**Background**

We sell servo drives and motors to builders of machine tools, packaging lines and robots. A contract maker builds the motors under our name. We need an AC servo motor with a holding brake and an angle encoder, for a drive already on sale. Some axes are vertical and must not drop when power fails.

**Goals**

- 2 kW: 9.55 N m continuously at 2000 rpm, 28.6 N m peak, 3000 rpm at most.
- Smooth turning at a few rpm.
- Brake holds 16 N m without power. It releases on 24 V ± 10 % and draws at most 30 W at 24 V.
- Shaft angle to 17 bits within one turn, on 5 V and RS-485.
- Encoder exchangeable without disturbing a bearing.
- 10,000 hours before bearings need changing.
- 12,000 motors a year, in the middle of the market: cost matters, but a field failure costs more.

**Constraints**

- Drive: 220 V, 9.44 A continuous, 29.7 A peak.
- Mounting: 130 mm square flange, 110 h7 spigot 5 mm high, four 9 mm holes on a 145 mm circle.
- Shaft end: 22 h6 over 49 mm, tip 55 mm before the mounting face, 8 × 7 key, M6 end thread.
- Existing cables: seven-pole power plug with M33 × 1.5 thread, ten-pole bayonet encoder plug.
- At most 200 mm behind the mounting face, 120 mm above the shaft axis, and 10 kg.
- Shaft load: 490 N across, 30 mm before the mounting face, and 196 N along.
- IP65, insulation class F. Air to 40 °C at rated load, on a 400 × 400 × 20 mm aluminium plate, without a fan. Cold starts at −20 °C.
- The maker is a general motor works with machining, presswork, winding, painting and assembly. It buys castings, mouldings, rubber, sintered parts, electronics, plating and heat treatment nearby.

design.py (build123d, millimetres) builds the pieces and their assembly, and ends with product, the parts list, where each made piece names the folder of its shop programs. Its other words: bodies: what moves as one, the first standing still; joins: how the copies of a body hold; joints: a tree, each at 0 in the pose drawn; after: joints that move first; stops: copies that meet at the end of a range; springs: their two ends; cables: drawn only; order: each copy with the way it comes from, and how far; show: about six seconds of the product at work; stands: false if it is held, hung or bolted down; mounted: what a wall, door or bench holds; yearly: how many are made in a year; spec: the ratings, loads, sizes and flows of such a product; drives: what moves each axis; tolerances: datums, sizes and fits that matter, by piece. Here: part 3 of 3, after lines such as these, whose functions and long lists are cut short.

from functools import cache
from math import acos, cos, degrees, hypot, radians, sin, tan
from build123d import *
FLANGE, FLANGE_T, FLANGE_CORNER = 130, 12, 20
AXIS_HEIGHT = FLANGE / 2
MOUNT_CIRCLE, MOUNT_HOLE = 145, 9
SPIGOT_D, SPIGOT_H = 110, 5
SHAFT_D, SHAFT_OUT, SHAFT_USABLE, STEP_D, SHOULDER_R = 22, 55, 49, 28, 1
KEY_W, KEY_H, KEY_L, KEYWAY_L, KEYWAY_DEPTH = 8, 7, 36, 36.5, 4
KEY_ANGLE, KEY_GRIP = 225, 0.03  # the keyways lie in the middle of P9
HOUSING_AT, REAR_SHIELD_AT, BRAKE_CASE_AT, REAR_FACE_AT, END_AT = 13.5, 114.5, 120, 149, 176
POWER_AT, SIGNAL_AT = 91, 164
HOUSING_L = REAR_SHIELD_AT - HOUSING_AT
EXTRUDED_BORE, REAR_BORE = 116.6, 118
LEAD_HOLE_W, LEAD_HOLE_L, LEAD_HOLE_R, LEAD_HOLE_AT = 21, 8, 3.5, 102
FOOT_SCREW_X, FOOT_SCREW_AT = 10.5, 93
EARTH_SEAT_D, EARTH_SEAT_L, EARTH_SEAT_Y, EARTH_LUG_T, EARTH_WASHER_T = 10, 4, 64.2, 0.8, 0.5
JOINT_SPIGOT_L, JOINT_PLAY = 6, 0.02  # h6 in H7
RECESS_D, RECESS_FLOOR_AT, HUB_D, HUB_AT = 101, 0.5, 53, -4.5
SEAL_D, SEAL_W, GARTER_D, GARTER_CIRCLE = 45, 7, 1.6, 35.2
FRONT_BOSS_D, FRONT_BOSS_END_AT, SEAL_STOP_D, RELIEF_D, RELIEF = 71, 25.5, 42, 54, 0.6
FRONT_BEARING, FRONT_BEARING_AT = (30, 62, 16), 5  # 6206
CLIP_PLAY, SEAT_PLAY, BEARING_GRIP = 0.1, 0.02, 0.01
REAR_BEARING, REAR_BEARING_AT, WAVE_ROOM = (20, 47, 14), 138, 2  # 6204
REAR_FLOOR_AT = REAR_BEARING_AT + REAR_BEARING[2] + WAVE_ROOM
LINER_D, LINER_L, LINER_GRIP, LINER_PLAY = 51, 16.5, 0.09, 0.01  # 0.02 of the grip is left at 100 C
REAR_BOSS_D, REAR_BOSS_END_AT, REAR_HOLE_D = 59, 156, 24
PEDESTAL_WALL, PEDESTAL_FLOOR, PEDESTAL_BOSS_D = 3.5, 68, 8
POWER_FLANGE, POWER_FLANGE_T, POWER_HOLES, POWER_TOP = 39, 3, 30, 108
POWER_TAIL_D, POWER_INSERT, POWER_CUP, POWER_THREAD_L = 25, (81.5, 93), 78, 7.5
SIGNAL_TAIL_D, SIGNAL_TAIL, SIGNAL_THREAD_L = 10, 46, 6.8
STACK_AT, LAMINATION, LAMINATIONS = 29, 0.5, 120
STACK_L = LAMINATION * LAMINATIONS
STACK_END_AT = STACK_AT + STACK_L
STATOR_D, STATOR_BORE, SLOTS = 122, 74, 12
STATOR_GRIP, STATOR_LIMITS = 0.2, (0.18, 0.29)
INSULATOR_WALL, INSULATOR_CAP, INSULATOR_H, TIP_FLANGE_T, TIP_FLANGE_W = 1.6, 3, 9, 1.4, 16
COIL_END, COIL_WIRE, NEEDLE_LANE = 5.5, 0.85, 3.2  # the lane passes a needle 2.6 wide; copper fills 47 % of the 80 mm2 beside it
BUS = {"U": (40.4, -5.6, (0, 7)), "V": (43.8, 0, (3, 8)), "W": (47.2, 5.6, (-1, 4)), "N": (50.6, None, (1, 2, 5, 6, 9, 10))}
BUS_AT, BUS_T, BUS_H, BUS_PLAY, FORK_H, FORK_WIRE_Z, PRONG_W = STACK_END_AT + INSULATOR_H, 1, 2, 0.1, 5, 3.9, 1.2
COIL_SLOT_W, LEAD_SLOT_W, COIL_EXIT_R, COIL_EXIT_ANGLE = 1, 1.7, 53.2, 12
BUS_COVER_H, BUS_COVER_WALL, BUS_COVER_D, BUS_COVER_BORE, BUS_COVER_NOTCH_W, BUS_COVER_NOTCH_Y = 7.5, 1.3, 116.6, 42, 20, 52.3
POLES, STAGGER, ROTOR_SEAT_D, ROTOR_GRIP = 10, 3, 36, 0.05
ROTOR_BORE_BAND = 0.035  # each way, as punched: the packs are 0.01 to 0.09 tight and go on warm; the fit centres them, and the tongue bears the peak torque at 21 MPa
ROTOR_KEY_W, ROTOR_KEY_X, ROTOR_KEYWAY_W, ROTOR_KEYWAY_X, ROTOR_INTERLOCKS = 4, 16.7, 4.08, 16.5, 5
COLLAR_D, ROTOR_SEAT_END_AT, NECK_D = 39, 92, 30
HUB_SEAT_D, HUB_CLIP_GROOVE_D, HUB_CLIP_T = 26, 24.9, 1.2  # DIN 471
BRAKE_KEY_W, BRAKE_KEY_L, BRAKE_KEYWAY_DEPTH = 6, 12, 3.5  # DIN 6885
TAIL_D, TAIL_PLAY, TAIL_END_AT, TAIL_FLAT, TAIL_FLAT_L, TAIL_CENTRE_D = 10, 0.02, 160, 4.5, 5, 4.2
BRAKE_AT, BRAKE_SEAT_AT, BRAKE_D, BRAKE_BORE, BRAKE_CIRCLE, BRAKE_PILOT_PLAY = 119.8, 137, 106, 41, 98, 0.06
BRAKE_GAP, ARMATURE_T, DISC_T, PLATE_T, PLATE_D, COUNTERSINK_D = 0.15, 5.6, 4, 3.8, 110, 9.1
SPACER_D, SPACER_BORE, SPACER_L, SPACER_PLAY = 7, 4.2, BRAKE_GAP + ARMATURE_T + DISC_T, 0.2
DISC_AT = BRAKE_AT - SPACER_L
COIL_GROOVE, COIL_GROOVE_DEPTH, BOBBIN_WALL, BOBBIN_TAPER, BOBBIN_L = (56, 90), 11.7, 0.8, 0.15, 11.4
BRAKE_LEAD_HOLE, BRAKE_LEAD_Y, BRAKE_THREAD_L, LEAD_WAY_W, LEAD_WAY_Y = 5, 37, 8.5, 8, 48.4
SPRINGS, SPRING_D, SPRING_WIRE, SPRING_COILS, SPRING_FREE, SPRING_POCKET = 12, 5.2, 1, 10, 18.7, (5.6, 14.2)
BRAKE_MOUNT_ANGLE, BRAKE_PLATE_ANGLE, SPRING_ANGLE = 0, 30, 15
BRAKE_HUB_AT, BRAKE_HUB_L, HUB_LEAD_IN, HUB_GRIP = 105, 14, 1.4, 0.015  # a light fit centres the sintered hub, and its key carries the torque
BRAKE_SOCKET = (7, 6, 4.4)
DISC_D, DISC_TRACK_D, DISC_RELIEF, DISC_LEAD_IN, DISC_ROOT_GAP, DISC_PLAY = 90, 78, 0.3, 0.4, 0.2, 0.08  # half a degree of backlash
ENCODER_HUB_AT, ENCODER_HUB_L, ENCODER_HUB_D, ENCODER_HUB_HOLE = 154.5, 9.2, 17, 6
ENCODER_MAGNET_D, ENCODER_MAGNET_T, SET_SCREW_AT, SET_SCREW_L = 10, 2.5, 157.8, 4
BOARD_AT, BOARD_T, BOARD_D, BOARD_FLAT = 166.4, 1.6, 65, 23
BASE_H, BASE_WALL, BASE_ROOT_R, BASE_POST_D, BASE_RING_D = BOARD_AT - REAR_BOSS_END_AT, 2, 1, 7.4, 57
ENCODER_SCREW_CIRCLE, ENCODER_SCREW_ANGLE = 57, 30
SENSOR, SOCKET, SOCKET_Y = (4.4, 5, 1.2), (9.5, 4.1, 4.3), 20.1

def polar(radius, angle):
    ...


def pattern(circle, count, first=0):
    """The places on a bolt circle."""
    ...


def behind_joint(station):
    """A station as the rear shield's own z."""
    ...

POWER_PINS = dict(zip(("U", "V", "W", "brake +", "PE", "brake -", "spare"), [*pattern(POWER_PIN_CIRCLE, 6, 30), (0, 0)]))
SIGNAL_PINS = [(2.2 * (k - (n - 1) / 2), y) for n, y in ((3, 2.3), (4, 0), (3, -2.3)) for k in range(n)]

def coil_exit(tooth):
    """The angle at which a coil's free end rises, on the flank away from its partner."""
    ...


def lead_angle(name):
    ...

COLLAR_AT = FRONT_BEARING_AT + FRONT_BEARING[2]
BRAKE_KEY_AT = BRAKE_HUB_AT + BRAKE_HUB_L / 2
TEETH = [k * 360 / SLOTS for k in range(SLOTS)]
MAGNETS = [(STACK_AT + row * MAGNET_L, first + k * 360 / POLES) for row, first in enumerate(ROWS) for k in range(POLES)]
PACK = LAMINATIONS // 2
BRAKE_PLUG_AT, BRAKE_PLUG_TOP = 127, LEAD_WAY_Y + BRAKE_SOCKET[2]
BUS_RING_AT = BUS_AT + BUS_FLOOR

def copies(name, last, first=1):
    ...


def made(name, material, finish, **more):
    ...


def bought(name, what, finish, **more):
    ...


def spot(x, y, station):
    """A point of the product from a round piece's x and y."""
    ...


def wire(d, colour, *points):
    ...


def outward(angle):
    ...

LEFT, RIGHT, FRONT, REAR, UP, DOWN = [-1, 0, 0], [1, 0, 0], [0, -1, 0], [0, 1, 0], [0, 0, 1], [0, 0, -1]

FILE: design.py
BLACK, BLACK_STEEL = "black paint", "blackened steel"
POWER_SOCKET = "circular flange receptacle, 7 poles 500 V 25 A, M33x1.5, removable crimp contacts, earth pin bonded to the shell"
SIGNAL_SOCKET = "circular bayonet receptacle CMV1-R10P, 10 poles 200 V 3 A"
MOTOR_GRADE = "non-contact seals, high-temperature polyurea grease"
FRONT_BALLS, REAR_BALLS = f"ball bearing 6206-2RZ/C3, 30 x 62 x 16, {MOTOR_GRADE}", f"ball bearing 6204-2RZ/C3, 20 x 47 x 14, {MOTOR_GRADE}"
SHAFT_SEAL = "radial shaft seal 28 x 45 x 7, NBR, with garter spring"
STATOR_STACK, ROTOR_STACK = copies("Stator lamination", LAMINATIONS), copies("Rotor lamination", LAMINATIONS)
ROTOR_PACKS = ROTOR_STACK[:PACK], ROTOR_STACK[PACK:]
SLOT_LINERS, SLOT_WEDGES = copies("Slot liner", SLOTS), copies("Slot wedge", SLOTS)
FORK_AT = BUS_RING_AT + FORK_WIRE_Z
KEYWAY_FLANKS = [(SHAFT_D / 2 - 2, KEY_L / 2 - SHAFT_OUT, KEY_W - KEY_GRIP), (HUB_SEAT_D / 2 - 2, BRAKE_KEY_AT, BRAKE_KEY_W - KEY_GRIP), (ROTOR_KEYWAY_X + 0.7, STACK_AT + STACK_L / 2, ROTOR_KEYWAY_W)]
BUS_RINGS = ["Bus ring U-1", "Bus ring V-1", "Bus ring W-1", "Star ring-1"]


def cup(pin):
    x, y = POWER_PINS[pin]
    return [[x, POWER_AT + y, AXIS_HEIGHT + POWER_CUP + 0.5], UP]


def phase_lead(phase, colour):
    """From its fork straight up over the outer rings, and through the lined opening."""
    x, y = polar(BUS[phase][0], lead_angle(phase))
    return wire(2.4, colour, [spot(x, y, FORK_AT), UP], [spot(x, BUS_COVER_NOTCH_Y + 2, FORK_AT), UP], [spot(x, PEDESTAL_FLOOR - 2, LEAD_HOLE_AT - 0.8), UP], cup(phase))


def coil_lead(ring, tooth):
    """A coil's free end rises through the carrier's notch, and is bent in to its fork."""
    angle, radius, bend = coil_exit(tooth), BUS[ring][0], 1.8
    rising = [[spot(*polar(COIL_EXIT_R, angle), at), REAR] for at in (STACK_END_AT + INSULATOR_CAP + COIL_END / 2, FORK_AT - bend)]
    return wire(COIL_WIRE, "copper", *rising, *[[spot(*polar(r, angle), FORK_AT), outward(angle + 180)] for r in (COIL_EXIT_R - bend, radius)])


def brake_leads(pin, side):
    """From the connector along the brake's channel to the plug, and from the socket into the back of the magnet."""
    colour = {"brake +": "yellow plastic", "brake -": "blue plastic"}[pin]
    x, y, between = -side * 1.2, BRAKE_PLUG_TOP - BRAKE_SOCKET[2] / 2, -side * BUS["W"][1] / 2
    return [wire(1.2, colour, [spot(x, y, BRAKE_PLUG_AT - 1.4), FRONT], [spot(x, y + 1, BRAKE_AT), FRONT], [spot(between, 54.4, DISC_AT - 2.5), FRONT], [spot(between, 59, LEAD_HOLE_AT + 1.4), UP],
                 [spot(between, 67, LEAD_HOLE_AT + 1.4), UP], [spot(between, 73.4, POWER_AT + 6), FRONT], [spot(-side * 4, 73.8, POWER_AT + 1), FRONT], cup(pin)),
            wire(1.2, colour, [spot(x, y, BRAKE_PLUG_AT + BRAKE_SOCKET[1] - 0.1), REAR], [spot(x, y, BRAKE_SEAT_AT), REAR], [spot(x, (y + BRAKE_LEAD_Y) / 2, BRAKE_SEAT_AT + 5.5), DOWN],
                 [spot(-side * 0.8, BRAKE_LEAD_Y, BRAKE_SEAT_AT - 0.4), FRONT], [spot(-side * 0.8, BRAKE_LEAD_Y, BRAKE_AT + COIL_GROOVE_DEPTH - 1.2), FRONT])]


def encoder_lead(pole, pin, colour):
    """Its loop lets the cover come off before the plug is pulled."""
    (x, y), plug_x = SIGNAL_PINS[pin], 1.25 * (pole - 2)
    out, back, z = SIGNAL_AT - 2.4 + 0.8 * pole, BOARD_AT + BOARD_T + SOCKET[2] / 2, AXIS_HEIGHT + 29.4 - pole
    return wire(0.8, colour, [[x, SIGNAL_AT + y, AXIS_HEIGHT + SIGNAL_TAIL + 0.2], DOWN], [[x, out, z + 8], DOWN], [[x + 6, out, z + 2], RIGHT], [[14, out, z], RIGHT],
                [[14 + (back - out) / 2, (out + back) / 2, z], REAR], [[14, back, z], LEFT], [[plug_x + 7 - pole, back, z + 2], LEFT], [[plug_x, back, AXIS_HEIGHT + SOCKET_Y + SOCKET[1] / 2 + 1.9], DOWN])


def coil_link(tooth):
    """Joins two neighbouring coils in series."""
    at = STACK_END_AT + INSULATOR_CAP + COIL_END - 0.4
    return wire(COIL_WIRE, "copper", *[[spot(*polar(46, a), at), outward(a + 90)] for a in (TEETH[tooth] + 6, TEETH[tooth + 1] - 6)])


def put(what, way=None, travel=None, **more):
    return {"put": what if isinstance(what, list) else [what], **({"from": way, "travel": travel} if way else {}), **more}


def stacked(name, sheets, way):
    """A pack, as the die stacks it."""
    return {"group": name, "steps": [put(sheets[0]), *[put(sheet, way, 5) for sheet in sheets[1:]]]}


def interlocked(sheets):
    return [[a, b, "press"] for a, b in zip(sheets, sheets[1:])]


def limits(nominal, drawn, z, low, high, **more):
    """A round face with its limits about the nominal size; the play or grip that is drawn lies within them."""
    return {"at": [-drawn / 2, 0, z], "size": [round(nominal + low - drawn, 3), round(nominal + high - drawn, 3)], **more}


def placed(x, z, band, y=0):
    """A plane face, held to plus or minus band from the first datum."""
    return {"at": [x, y, z], "place": band}


product = {
    "name": "AC servo motor, 130 mm flange, 2 kW, with holding brake and 17-bit encoder",
    "yearly": 12000,
    "pieces": {
        **made("Front shield", "aluminium A380", "aluminium", inside=BLACK),  # painted black all over but for the bright mounting face and spigot
        **made("Housing", "aluminium 6063-T6", BLACK),
        **made("Rear shield", "aluminium A380", BLACK),
        **made("Bearing liner", "steel C45", "steel"),
        **made("Encoder cover", "aluminium A380", BLACK),
        **made("Pedestal", "aluminium A380", BLACK),
        **made("Brake lead cover", "PA6-GF30 V0", "black plastic"),
        **made("Saddle gasket", "rubber NBR", "black rubber"),
        **made("Cover gasket", "rubber NBR", "black rubber"),
        **made("Lead cover gasket", "rubber NBR", "black rubber"),
        **made("Stator lamination", "electrical steel M400-50A", "steel"),
        **made("End insulator", "PPS-GF40", "#c9b28a plastic"),
        **made("Bus carrier", "PBT-GF30 V0", "#e8e2cf plastic"),
        **made("Bus cover", "PBT-GF30 V0", "#e8e2cf plastic"),
        **made("Bus ring U", "copper", "tin"),
        **made("Bus ring V", "copper", "tin"),
        **made("Bus ring W", "copper", "tin"),
        **made("Star ring", "copper", "tin"),
        **made("Shaft", "steel C45", "steel"),
        **made("Rotor lamination", "electrical steel M400-50A", "steel"),
        **made("Balance ring", "aluminium 5052-H32", "aluminium"),
        **made("Brake body", "mild steel S235", "zinc steel"),
        **made("Brake bobbin", "PA6-GF30 V0", "#e8e2cf plastic"),
        **made("Armature", "mild steel S235", "zinc steel"),
        **made("Brake plate", "mild steel S235", "zinc steel"),
        **made("Brake spacer", "free-cutting steel 11SMnPb30", "zinc steel"),
        **made("Brake spring", "spring steel", "steel"),
        **made("Brake hub", "sintered steel", "steel"),
        **made("Friction disc", "bakelite", "#5a4632 plastic"),  # a fibre-filled phenolic lining with a static friction of 0.35 or more
        **made("Encoder hub", "brass C360", "brass"),
        **made("Encoder base", "PPS-GF40", "black plastic"),
        **made("Encoder board", "FR4", "green plastic"),
        **bought("Stator coil", "enamelled copper winding wire 0.85 mm, class F, 66 turns (220 V 2 kW servo motor stator)", "copper", material="copper", grams=56),
        **bought("Slot liner", "aramid slot paper 0.25 mm, class F, creased, 65 long", "#efe6c8 plastic", material="aramid paper", grams=0.9),
        **bought("Slot wedge", "aramid slot closure strip 0.5 mm, class F, 65 long", "#efe6c8 plastic", material="aramid paper", grams=0.3),
        **bought("Brake coil", "enamelled copper winding wire 0.4 mm, class F, 790 turns (24 V 23 W, holding brake 16 N m)", "copper", material="copper", grams=205),
        **bought("Rotor magnet", "NdFeB N38SH segment magnet 18 x 4.7 x 30, nickel plated", "nickel", material="NdFeB", grams=17),
        **bought("Magnet band", "glass-fibre banding tape with resin, class F", "#d8cf9a plastic", material="glass fibre", grams=8),
        **bought("Encoder magnet", "NdFeB N35SH disc magnet 10 x 2.5, diametric", "nickel", material="NdFeB", grams=1.5),
        **bought("Angle sensor", "magnetic angle encoder chip MT6835, TSSOP-16, read at 17 bits", "black plastic", grams=0.1),
        **bought("Encoder socket", "JST GH keyed header SM05B-GHS-TB, 5 poles 50 V 1 A", "white plastic", grams=0.2),
        **bought("Encoder plug", "JST GH keyed plug GHR-05V-S, 5 poles 50 V 1 A", "white plastic", grams=0.1),
        **bought("Brake socket", "keyed in-line connector socket, 2 poles 100 V 2 A", "white plastic", grams=0.3),
        **bought("Brake plug", "keyed in-line connector plug, 2 poles 100 V 2 A", "white plastic", grams=0.2),
        **bought("Power connector", POWER_SOCKET, BLACK, material="aluminium", grams=26),
        **bought("Power insert", POWER_SOCKET, "black plastic", material="PBT", grams=6),
        **bought("Power pin", POWER_SOCKET, "chrome", material="brass", grams=1.1),
        **bought("Power earth strap", POWER_SOCKET, "tin", material="brass", grams=0.1),
        **bought("Encoder connector", SIGNAL_SOCKET, BLACK, material="zinc", grams=8),
        **bought("Encoder pin", SIGNAL_SOCKET, "chrome", material="brass", grams=0.07),
        **bought("Power gasket", "flange gasket for the 7-pole receptacle, NBR", "black rubber", material="rubber NBR", grams=4.3),
        **bought("Encoder connector gasket", "flange gasket for CMV1-R10P, NBR", "black rubber", material="rubber NBR", grams=0.2),
        **bought("Earth lug", "ring terminal M4, 1.5 mm2, earth", "tin", material="copper", grams=0.7),
        **bought("Hot-surface sign", "self-adhesive polyester warning label 40 x 40 x 0.2, hot surface, ISO 7010 W017, for 120 C", "yellow plastic", grams=0.5),
        **bought("Front bearing inner", FRONT_BALLS, "steel", material="bearing steel", grams=92),
        **bought("Front bearing outer", FRONT_BALLS, "steel", material="bearing steel", grams=108),
        **bought("Rear bearing inner", REAR_BALLS, "steel", material="bearing steel", grams=46),
        **bought("Rear bearing outer", REAR_BALLS, "steel", material="bearing steel", grams=60),
        **bought("Oil seal", SHAFT_SEAL, "black rubber", material="rubber NBR", grams=10),
        **bought("Oil seal spring", SHAFT_SEAL, "steel", material="spring steel", grams=0.8),
        **bought("Front O-ring", "ORING 119x1.5", "black rubber", material="rubber NBR"),
        **bought("Rear O-ring", "ORING 115x1.5", "black rubber", material="rubber NBR"),
        **bought("Wave washer", "wave spring washer for a 47 bore, overlap type, 0.5 thick, 3.8 free, 129 N at 2", BLACK_STEEL, material="spring steel", grams=2, flexible=True),
        **bought("Bore circlip", "circlip DIN 472 62 x 2", BLACK_STEEL, material="spring steel", grams=12, flexible=True),
        **bought("Shaft circlip", "circlip DIN 471 30 x 1.5", BLACK_STEEL, material="spring steel", grams=3.5, flexible=True),
        **bought("Hub circlip", "circlip DIN 471 26 x 1.2", BLACK_STEEL, material="spring steel", grams=2, flexible=True),
        **bought("Output key", "parallel key DIN 6885 8 x 7 x 36, one end round", "steel", material="steel C45", grams=15),
        **bought("Brake key", "parallel key DIN 6885 A 6 x 6 x 12", "steel", material="steel C45", grams=3),
        **bought("Stator pin", "ISO2338 5x10", "steel"),
        **bought("Earth washer", "DIN137 M4", "zinc steel"),
        **bought("Pedestal washer", "serrated lock washer DIN 6798 A 4.3", "zinc steel", material="spring steel", grams=0.15),
        **bought("Brake screw seal", "bonded seal washer M4, 7.2 x 1, steel with NBR lip", "zinc steel", material="steel", grams=0.2),
        **bought("Case screw, thread lock", "ISO4762 M5x20", BLACK_STEEL),
        **bought("Cover screw, thread lock", "ISO4762 M4x10", BLACK_STEEL),
        **bought("Pedestal screw, thread lock", "ISO4762 M4x10", BLACK_STEEL),
        **bought("Encoder hub screw, thread lock", "ISO4026 M3x4", "stainless steel"),
        **bought("Earth screw", "ISO4762 M4x6", "zinc steel"),
        **bought("Brake screw, thread lock", "ISO4762 M4x20", BLACK_STEEL),
        **bought("Brake plate screw, thread lock", "ISO10642 M4x20", BLACK_STEEL),
        **bought("Encoder screw, thread lock", "ISO7045 M3x20", "zinc steel"),
        **bought("Power connector screw, thread lock", "ISO7045 M3x12", BLACK_STEEL),
        **bought("Encoder connector screw, thread lock", "ISO7045 M2.5x8", BLACK_STEEL),
        **bought("Lead cover screw, thread lock", "ISO7045 M2.5x8", BLACK_STEEL),
    },
    "bodies": {
        "case": ["Housing-1"],
        # The friction disc also floats along the hub's teeth, within the brake's gap; the balls go round slower than the inner rings
        "rotor": ["Shaft-1", "Output key-1", *ROTOR_STACK, *copies("Rotor magnet", 2 * POLES), "Magnet band-1", *copies("Balance ring", 2), "Front bearing inner-1", "Rear bearing inner-1",
                  "Shaft circlip-1", "Brake key-1", "Brake hub-1", "Hub circlip-1", "Friction disc-1", "Encoder hub-1", "Encoder magnet-1", "Encoder hub screw, thread lock-1"],
        "armature": ["Armature-1"],
    },

    "joins": [
        *interlocked(STATOR_STACK), *[[sheet, "Housing-1", "press"] for sheet in STATOR_STACK], ["Stator pin-1", "Housing-1", "press"],
        # Paper, insulators, carrier, rings and cover are pushed in or on, and the impregnating resin sets them and the coils in one block
        *[[liner, STATOR_STACK[0], "glue"] for liner in SLOT_LINERS], *[[wedge, liner, "glue"] for wedge, liner in zip(SLOT_WEDGES, SLOT_LINERS)],
        ["End insulator-1", STATOR_STACK[0], "glue"], ["End insulator-2", STATOR_STACK[-1], "glue"],
        *[[coil, "End insulator-2", "linked"] for coil in copies("Stator coil", SLOTS)],
        ["Bus carrier-1", "End insulator-2", "glue"], *[[part, "Bus carrier-1", "glue"] for part in (*BUS_RINGS, "Bus cover-1")],
        *interlocked(ROTOR_PACKS[0]), *interlocked(ROTOR_PACKS[1]), *[[sheet, "Shaft-1", "press"] for sheet in ROTOR_STACK],
        ["Balance ring-1", ROTOR_PACKS[0][-1], "glue"], ["Balance ring-2", ROTOR_PACKS[1][-1], "glue"],
        # Each magnet is bonded to all sheets of its pack, and the band to all magnets
        *[[f"Rotor magnet-{k + 1}", ROTOR_PACKS[k // POLES][0], "glue"] for k in range(2 * POLES)],
        *[["Magnet band-1", f"Rotor magnet-{k}", "glue"] for k in (1, POLES + 1)],
        ["Output key-1", "Shaft-1", "press"], ["Brake key-1", "Shaft-1", "press"], ["Brake hub-1", "Shaft-1", "press"],
        ["Front bearing inner-1", "Shaft-1", "press"], ["Rear bearing inner-1", "Shaft-1", "press"],
        ["Front bearing outer-1", "Front shield-1", "glue"],  # retaining compound
        ["Bearing liner-1", "Rear shield-1", "press"], ["Wave washer-1", "Bearing liner-1", "press"],
        ["Oil seal-1", "Front shield-1", "press"],  # the oversize of its rubber rim and the lip's grip are left out
        ["Bore circlip-1", "Front shield-1", "snap"], ["Shaft circlip-1", "Shaft-1", "snap"], ["Hub circlip-1", "Shaft-1", "snap"],
        ["Brake coil-1", "Brake bobbin-1", "linked"], ["Brake bobbin-1", "Brake body-1", "glue"],  # potted in the groove
        ["Brake socket-1", "Brake body-1", "glue"],  # neutral-curing (alkoxy) silicone adhesive
        *[[sign, "Housing-1", "glue"] for sign in copies("Hot-surface sign", 2)],
        ["Brake plug-1", "Brake socket-1", "press"], ["Encoder plug-1", "Encoder socket-1", "press"],
        ["Encoder magnet-1", "Encoder hub-1", "glue"], ["Angle sensor-1", "Encoder board-1", "solder"], ["Encoder socket-1", "Encoder board-1", "solder"],
    ],
    "joints": [
        {"name": "shaft", "type": "hinge", "on": "case", "moves": "rotor", "at": spot(0, 0, 0), "axis": FRONT, "after": {"brake release": BRAKE_GAP}},
        {"name": "brake release", "type": "slide", "on": "case", "moves": "armature", "at": spot(0, 0, BRAKE_AT), "axis": REAR, "range": [0, BRAKE_GAP]},
    ],
    "stops": [{"joint": "brake release", "at": 0, "between": ["Armature-1", "Friction disc-1"]}, {"joint": "brake release", "at": BRAKE_GAP, "between": ["Armature-1", "Brake body-1"]}],
    "springs": [{"copy": f"Brake spring-{k + 1}", "from": ["armature", spot(x, y, BRAKE_AT - BRAKE_GAP)], "to": ["case", spot(x, y, BRAKE_AT + SPRING_POCKET[1])]}
                for k, (x, y) in enumerate(pattern(BRAKE_CIRCLE, SPRINGS, SPRING_ANGLE))],
    "drives": [{"joint": "shaft", "by": ["Stator coil-1", "Rotor magnet-1"], "rated": 9.55, "peak": 28.6, "speed": 18000, "brake": True}],
    # Supply, all from the drive's cabinet, which also holds the fuses, the overload trip, the stop button with its contactor, and the brake's relay and varistor:
    #   U, V, W: 220 V, 9.44 A rated, 29.7 A peak; three 1.5 mm2 leads, crimped to the power connector's contacts and welded into the bus rings' forks, as are the ends of the twelve coils in star
    #   PE: a 1.5 mm2 lead from the power connector to the lug under the housing's earth screw; a strap earths the shell, and bare pads and serrated washers the pedestal
    #   Brake: 24 V, 0.96 A; two 0.35 mm2 leads from the power connector, through the plug under the lead cover, to the brake coil; a stop cuts the drive and drops the brake
    #   Encoder: 5 V, 0.1 A, and one RS-485 pair; five leads with the shield's, from the encoder connector to the board's plug
    # The spare length of the power connector's leads, which lies folded in the pedestal, is left out
    "cables": [
        phase_lead("U", "red plastic"), phase_lead("V", "white plastic"), phase_lead("W", "black plastic"),
        wire(2.4, "green plastic", [[0, FOOT_SCREW_AT - 6.4, AXIS_HEIGHT + EARTH_SEAT_Y + 6], UP], cup("PE")),
        *brake_leads("brake +", -1), *brake_leads("brake -", 1),
        *[encoder_lead(pole, pin, f"{colour} plastic") for pole, (pin, colour) in enumerate([(3, "red"), (0, "black"), (1, "blue"), (2, "white"), (6, "green")])],
        *[coil_lead(ring, tooth) for ring, (_, _, teeth) in BUS.items() for tooth in teeth],
        *[coil_link(tooth) for tooth in range(0, SLOTS, 2)],
    ],
    # All leads are laid and plugged in open view, before the piece that covers them goes on
    "order": [
        # The shaft is the base of the work. An anvil at its far end backs each press onto it, the rear bearing's too, so that none bears on the front bearing's balls
        put("Shaft-1"), put("Balance ring-1", REAR, 140),
        stacked("front pack", ROTOR_PACKS[0], FRONT), put("@front pack", REAR, 135), stacked("rear pack", ROTOR_PACKS[1], REAR), put("@rear pack", REAR, 105),
        *[put(f"Rotor magnet-{k + 1}", outward(angle), 10) for k, (_, angle) in enumerate(MAGNETS)],
        put("Balance ring-2", REAR, 80), put("Magnet band-1", in_place="wound"),
        put("Brake key-1", outward(KEY_ANGLE), 30), put("Brake hub-1", REAR, 60), put("Hub circlip-1", REAR, 45),
        {"group": "front end", "steps": [put("Front shield-1"), put(["Front bearing inner-1", "Front bearing outer-1"], REAR, 25), put("Bore circlip-1", REAR, 10), put("Front O-ring-1", REAR, 15)]},
        put("@front end", FRONT, 90), put("Shaft circlip-1", FRONT, 65),
        {"group": "wound housing", "steps": [
            put("Housing-1"), put("Stator pin-1", UP, 12),
            {"group": "stator", "steps": [
                stacked("stator pack", STATOR_STACK, REAR), put("@stator pack"), put(SLOT_LINERS, REAR, 70), put("End insulator-1", FRONT, 10), put("End insulator-2", REAR, 10),
                put(copies("Stator coil", SLOTS), in_place="wound"), put(SLOT_WEDGES, FRONT, 75), put("Bus carrier-1", REAR, 10), put(BUS_RINGS, REAR, 10), put("Bus cover-1", REAR, 10)]},
            put("@stator", FRONT, 100),
            put("Saddle gasket-1", UP, 15), put("Pedestal-1", UP, 15), put(copies("Pedestal washer", 2), UP, 25), put(copies("Pedestal screw, thread lock", 2), UP, 30),
            put("Earth lug-1", UP, 25), put("Earth washer-1", UP, 25), put("Earth screw-1", UP, 30), put("Power gasket-1", UP, 10),
            put(["Power connector-1", "Power insert-1", "Power earth strap-1", *copies("Power pin", len(POWER_PINS))], UP, 20), put(copies("Power connector screw, thread lock", 4), UP, 35)]},
        # The housing comes down on guides, since the magnets pull it sideways
        put("@wound housing", REAR, 160), put(copies("Case screw, thread lock", 4), FRONT, 30),
        # The disc is centred on a spare hub while the plate is screwed down. The whole brake then goes onto the hub's teeth, in view through its bore
        {"group": "brake", "steps": [
            put("Brake body-1"), {"group": "brake winding", "steps": [put("Brake bobbin-1"), put("Brake coil-1", in_place="wound")]}, put("@brake winding", FRONT, 20), put("Brake socket-1", UP, 10),
            put(copies("Brake spring", SPRINGS), FRONT, 20), put("Armature-1", FRONT, 10), put(copies("Brake spacer", 3), FRONT, 15), put("Friction disc-1", FRONT, 10),
            put("Brake plate-1", FRONT, 10), put(copies("Brake plate screw, thread lock", 3), FRONT, 25)]},
        put("@brake", REAR, 60), put("Brake plug-1", FRONT, 6), put(["Rear bearing inner-1", "Rear bearing outer-1"], REAR, 25),
        # The brake is released while the shield's pilot centres it; its socket then stands under the window
        {"group": "rear end", "steps": [put("Rear shield-1"), put("Bearing liner-1", FRONT, 50), put("Wave washer-1", FRONT, 50), put("Rear O-ring-1", FRONT, 10)]},
        put("@rear end", REAR, 60), put(copies("Case screw, thread lock", 8, 5), REAR, 55), put(copies("Brake screw seal", 3), REAR, 15), put(copies("Brake screw, thread lock", 3), REAR, 35),
        put("Lead cover gasket-1", UP, 50), put("Brake lead cover-1", UP, 50), put(copies("Lead cover screw, thread lock", 4), UP, 55),
        {"group": "magnet holder", "steps": [put("Encoder hub-1"), put("Encoder magnet-1", REAR, 5)]},
        put("@magnet holder", REAR, 15), put("Encoder hub screw, thread lock-1", outward(KEY_ANGLE), 10), put("Encoder base-1", REAR, 15),
        {"group": "board", "steps": [put("Encoder board-1"), put("Angle sensor-1", FRONT, 5), put("Encoder socket-1", REAR, 10)]},
        put("@board", REAR, 10), put(copies("Encoder screw, thread lock", 3), REAR, 30), put("Cover gasket-1", REAR, 30),
        {"group": "wired cover", "steps": [
            put("Encoder cover-1"), put("Encoder connector gasket-1", UP, 20), put(["Encoder connector-1", *copies("Encoder pin", len(SIGNAL_PINS))], UP, 25),
            put(copies("Encoder connector screw, thread lock", 4), UP, 25)]},
        put("Encoder plug-1", UP, 6), put("@wired cover", REAR, 30), put(copies("Cover screw, thread lock", 4), REAR, 35),
        put(["Oil seal-1", "Oil seal spring-1"], FRONT, 65), put("Output key-1", outward(KEY_ANGLE), 20),
        put("Hot-surface sign-1", LEFT, 20), put("Hot-surface sign-2", RIGHT, 20),
    ],
    "show": [{"move": {"brake release": BRAKE_GAP}, "seconds": 0.4}, {"move": {"shaft": 90}, "seconds": 0.8}, {"move": {"shaft": 180}, "seconds": 0.8},
             {"move": {"shaft": 900}, "seconds": 2, "steady": True}, {"move": {"shaft": 0}, "seconds": 1.8}, {"move": {"brake release": 0}, "seconds": 0.4}],
    "spec": {"size": [FLANGE, SHAFT_OUT + END_AT, AXIS_HEIGHT + POWER_TOP], "grams": 8140, "volts": 220, "watts": 2000, "ip": 65, "rpm": 3000,
             "ambient": 100, "celsius": [-20, 100],  # the air round the encoder board; the case from cold store to rated load
             "mates": [["Front shield-1", f"PCD {MOUNT_CIRCLE}"]],
             "loads": [{"joint": "shaft", "newton_metres": 28.6}, {"on": "Shaft-1", "newtons": 490, "way": DOWN, "at": spot(0, 0, -30)}, {"on": "Shaft-1", "newtons": 196, "way": REAR, "at": spot(0, 0, -SHAFT_OUT)}]},
    # The lengths hold the encoder's gap to +- 0.55, the wave washer's room to +- 0.35 and the brake's gap to +- 0.03
    "tolerances": {
        "Front shield": {"general": "ISO 2768-mK", "datums": [[SPIGOT_D / 2 + 4, 0, 0], [SPIGOT_D / 2, 0, -2]], "features": [
            {"at": [SPIGOT_D / 2, 0, -2], "size": "h7"}, {"at": [SEAL_D / 2, 0, HUB_AT + SEAL_W / 2], "size": "H8", "position": 0.05},
            limits(STATOR_D, STATOR_D - JOINT_PLAY, HOUSING_AT + 1, -0.025, 0, position=0.04),  # h6
            limits(FRONT_BEARING[1], FRONT_BEARING[1] + SEAT_PLAY, FRONT_BEARING_AT + 8, 0, 0.03, position=0.03, ra=0.8),  # H7
            placed(RELIEF_D / 2 + 2, FRONT_BEARING_AT, 0.03), placed(STATOR_D / 2 + 2, HOUSING_AT, 0.03)]},
        "Housing": {"general": "ISO 2768-mK", "datums": [[STATOR_D / 2 + 2, 0, 0], [STATOR_D / 2, 0, 40]], "features": [
            {"at": [STATOR_D / 2, 0, 40], "size": "H7"}, {"at": [REAR_BORE / 2, 0, HOUSING_L - 3], "size": "H7", "position": 0.02},
            placed(REAR_BORE / 2 + 1, STACK_END_AT - HOUSING_AT, 0.1), placed(STATOR_D / 2 + 2, HOUSING_L, 0.05)]},
        "Rear shield": {"general": "ISO 2768-mK", "datums": [[REAR_BORE / 2 + 3, 0, 0], [(REAR_BORE - JOINT_PLAY) / 2, 0, -1]], "features": [
            limits(REAR_BORE, REAR_BORE - JOINT_PLAY, -1, -0.025, 0),
            {"at": [LINER_D / 2, 0, behind_joint(REAR_BEARING_AT + 7)], "size": "H6", "position": 0.02},
            placed(REAR_HOLE_D / 2 + 6, behind_joint(REAR_FLOOR_AT), 0.05), placed(REAR_HOLE_D / 2 + 6, behind_joint(REAR_BOSS_END_AT), 0.05)]},
        "Bearing liner": {"datums": [[LINER_D / 2 - 1, 0, LINER_L], [(LINER_D + LINER_GRIP) / 2, 0, LINER_L / 2]], "features": [
            {"at": [(LINER_D + LINER_GRIP) / 2, 0, LINER_L / 2], "size": "h5"},
            limits(REAR_BEARING[1], REAR_BEARING[1] + LINER_PLAY, LINER_L / 2, 0, 0.016, position=0.01, ra=0.4)]},  # H6
        "Stator lamination": {"features": [limits(STATOR_D, STATOR_D + STATOR_GRIP, LAMINATION / 2, *STATOR_LIMITS)]},
        "Rotor lamination": {"features": [limits(ROTOR_SEAT_D, ROTOR_SEAT_D, LAMINATION / 2, -ROTOR_BORE_BAND, ROTOR_BORE_BAND)]},
        "Shaft": {"general": "ISO 2768-mK", "datums": [[COLLAR_D / 2 - 2, 0, COLLAR_AT], [-(FRONT_BEARING[0] + BEARING_GRIP) / 2, 0, COLLAR_AT - 8]], "features": [
            {"at": [-SHAFT_D / 2, 0, -30], "size": "h6", "position": 0.02, "ra": 0.8}, {"at": [-STEP_D / 2, 0, HUB_AT + 2], "size": "h9", "position": 0.02, "ra": 0.4},
            limits(FRONT_BEARING[0], FRONT_BEARING[0] + BEARING_GRIP, COLLAR_AT - 8, 0.002, 0.011, ra=0.4),  # k5
            limits(REAR_BEARING[0], REAR_BEARING[0] + BEARING_GRIP, REAR_BEARING_AT + 7, 0.002, 0.011, position=0.015, ra=0.4),  # k5
            limits(ROTOR_SEAT_D, ROTOR_SEAT_D + ROTOR_GRIP, STACK_AT + STACK_L / 2, 0.043, 0.059, position=0.02),  # s6
            limits(HUB_SEAT_D, HUB_SEAT_D + HUB_GRIP, BRAKE_KEY_AT, 0.008, 0.017, position=0.02),  # m5
            limits(TAIL_D, TAIL_D - TAIL_PLAY, TAIL_END_AT - 3, -0.028, -0.013, position=0.02),  # f7
            *[placed(x, z, 0.02, side * width / 2) for x, z, width in KEYWAY_FLANKS for side in (-1, 1)],
            placed(REAR_BEARING[0] / 2 + 1.5, REAR_BEARING_AT, 0.05), placed(-TAIL_D / 2 + 1.5, TAIL_END_AT, 0.1)]},
        "Brake hub": {"features": [{"at": [-HUB_SEAT_D / 2, 0, BRAKE_HUB_L / 2], "size": "H6"}]},
        "Brake spacer": {"datums": [[SPACER_D / 2 - 0.7, 0, 0]], "features": [placed(SPACER_D / 2 - 0.7, SPACER_L, 0.01)]},
        "Armature": {"datums": [[DISC_D / 2 - 3, 0, 0]], "features": [placed(DISC_D / 2 - 3, ARMATURE_T, 0.01)]},
        "Friction disc": {"datums": [[DISC_D / 2 - 3, 0, 0]], "features": [placed(DISC_D / 2 - 3, DISC_T, 0.01)]},
        "Encoder hub": {"datums": [[-ENCODER_HUB_HOLE / 2 - 1, 0, TAIL_END_AT - ENCODER_HUB_AT], [-TAIL_D / 2, 0, 2]], "features": [
            {"at": [-TAIL_D / 2, 0, 2], "size": "H7"}, placed(ENCODER_HUB_HOLE / 2 + 1, ENCODER_HUB_L - ENCODER_MAGNET_T, 0.05)]},
        "Encoder base": {"datums": [[REAR_HOLE_D / 2 + 6, 0, 0]], "features": [placed(BASE_POST_D / 2 - 1, BASE_H, 0.1, -ENCODER_SCREW_CIRCLE / 2)]},
    },
    "stands": False,
    "mounted": ["Front shield-1"],
}
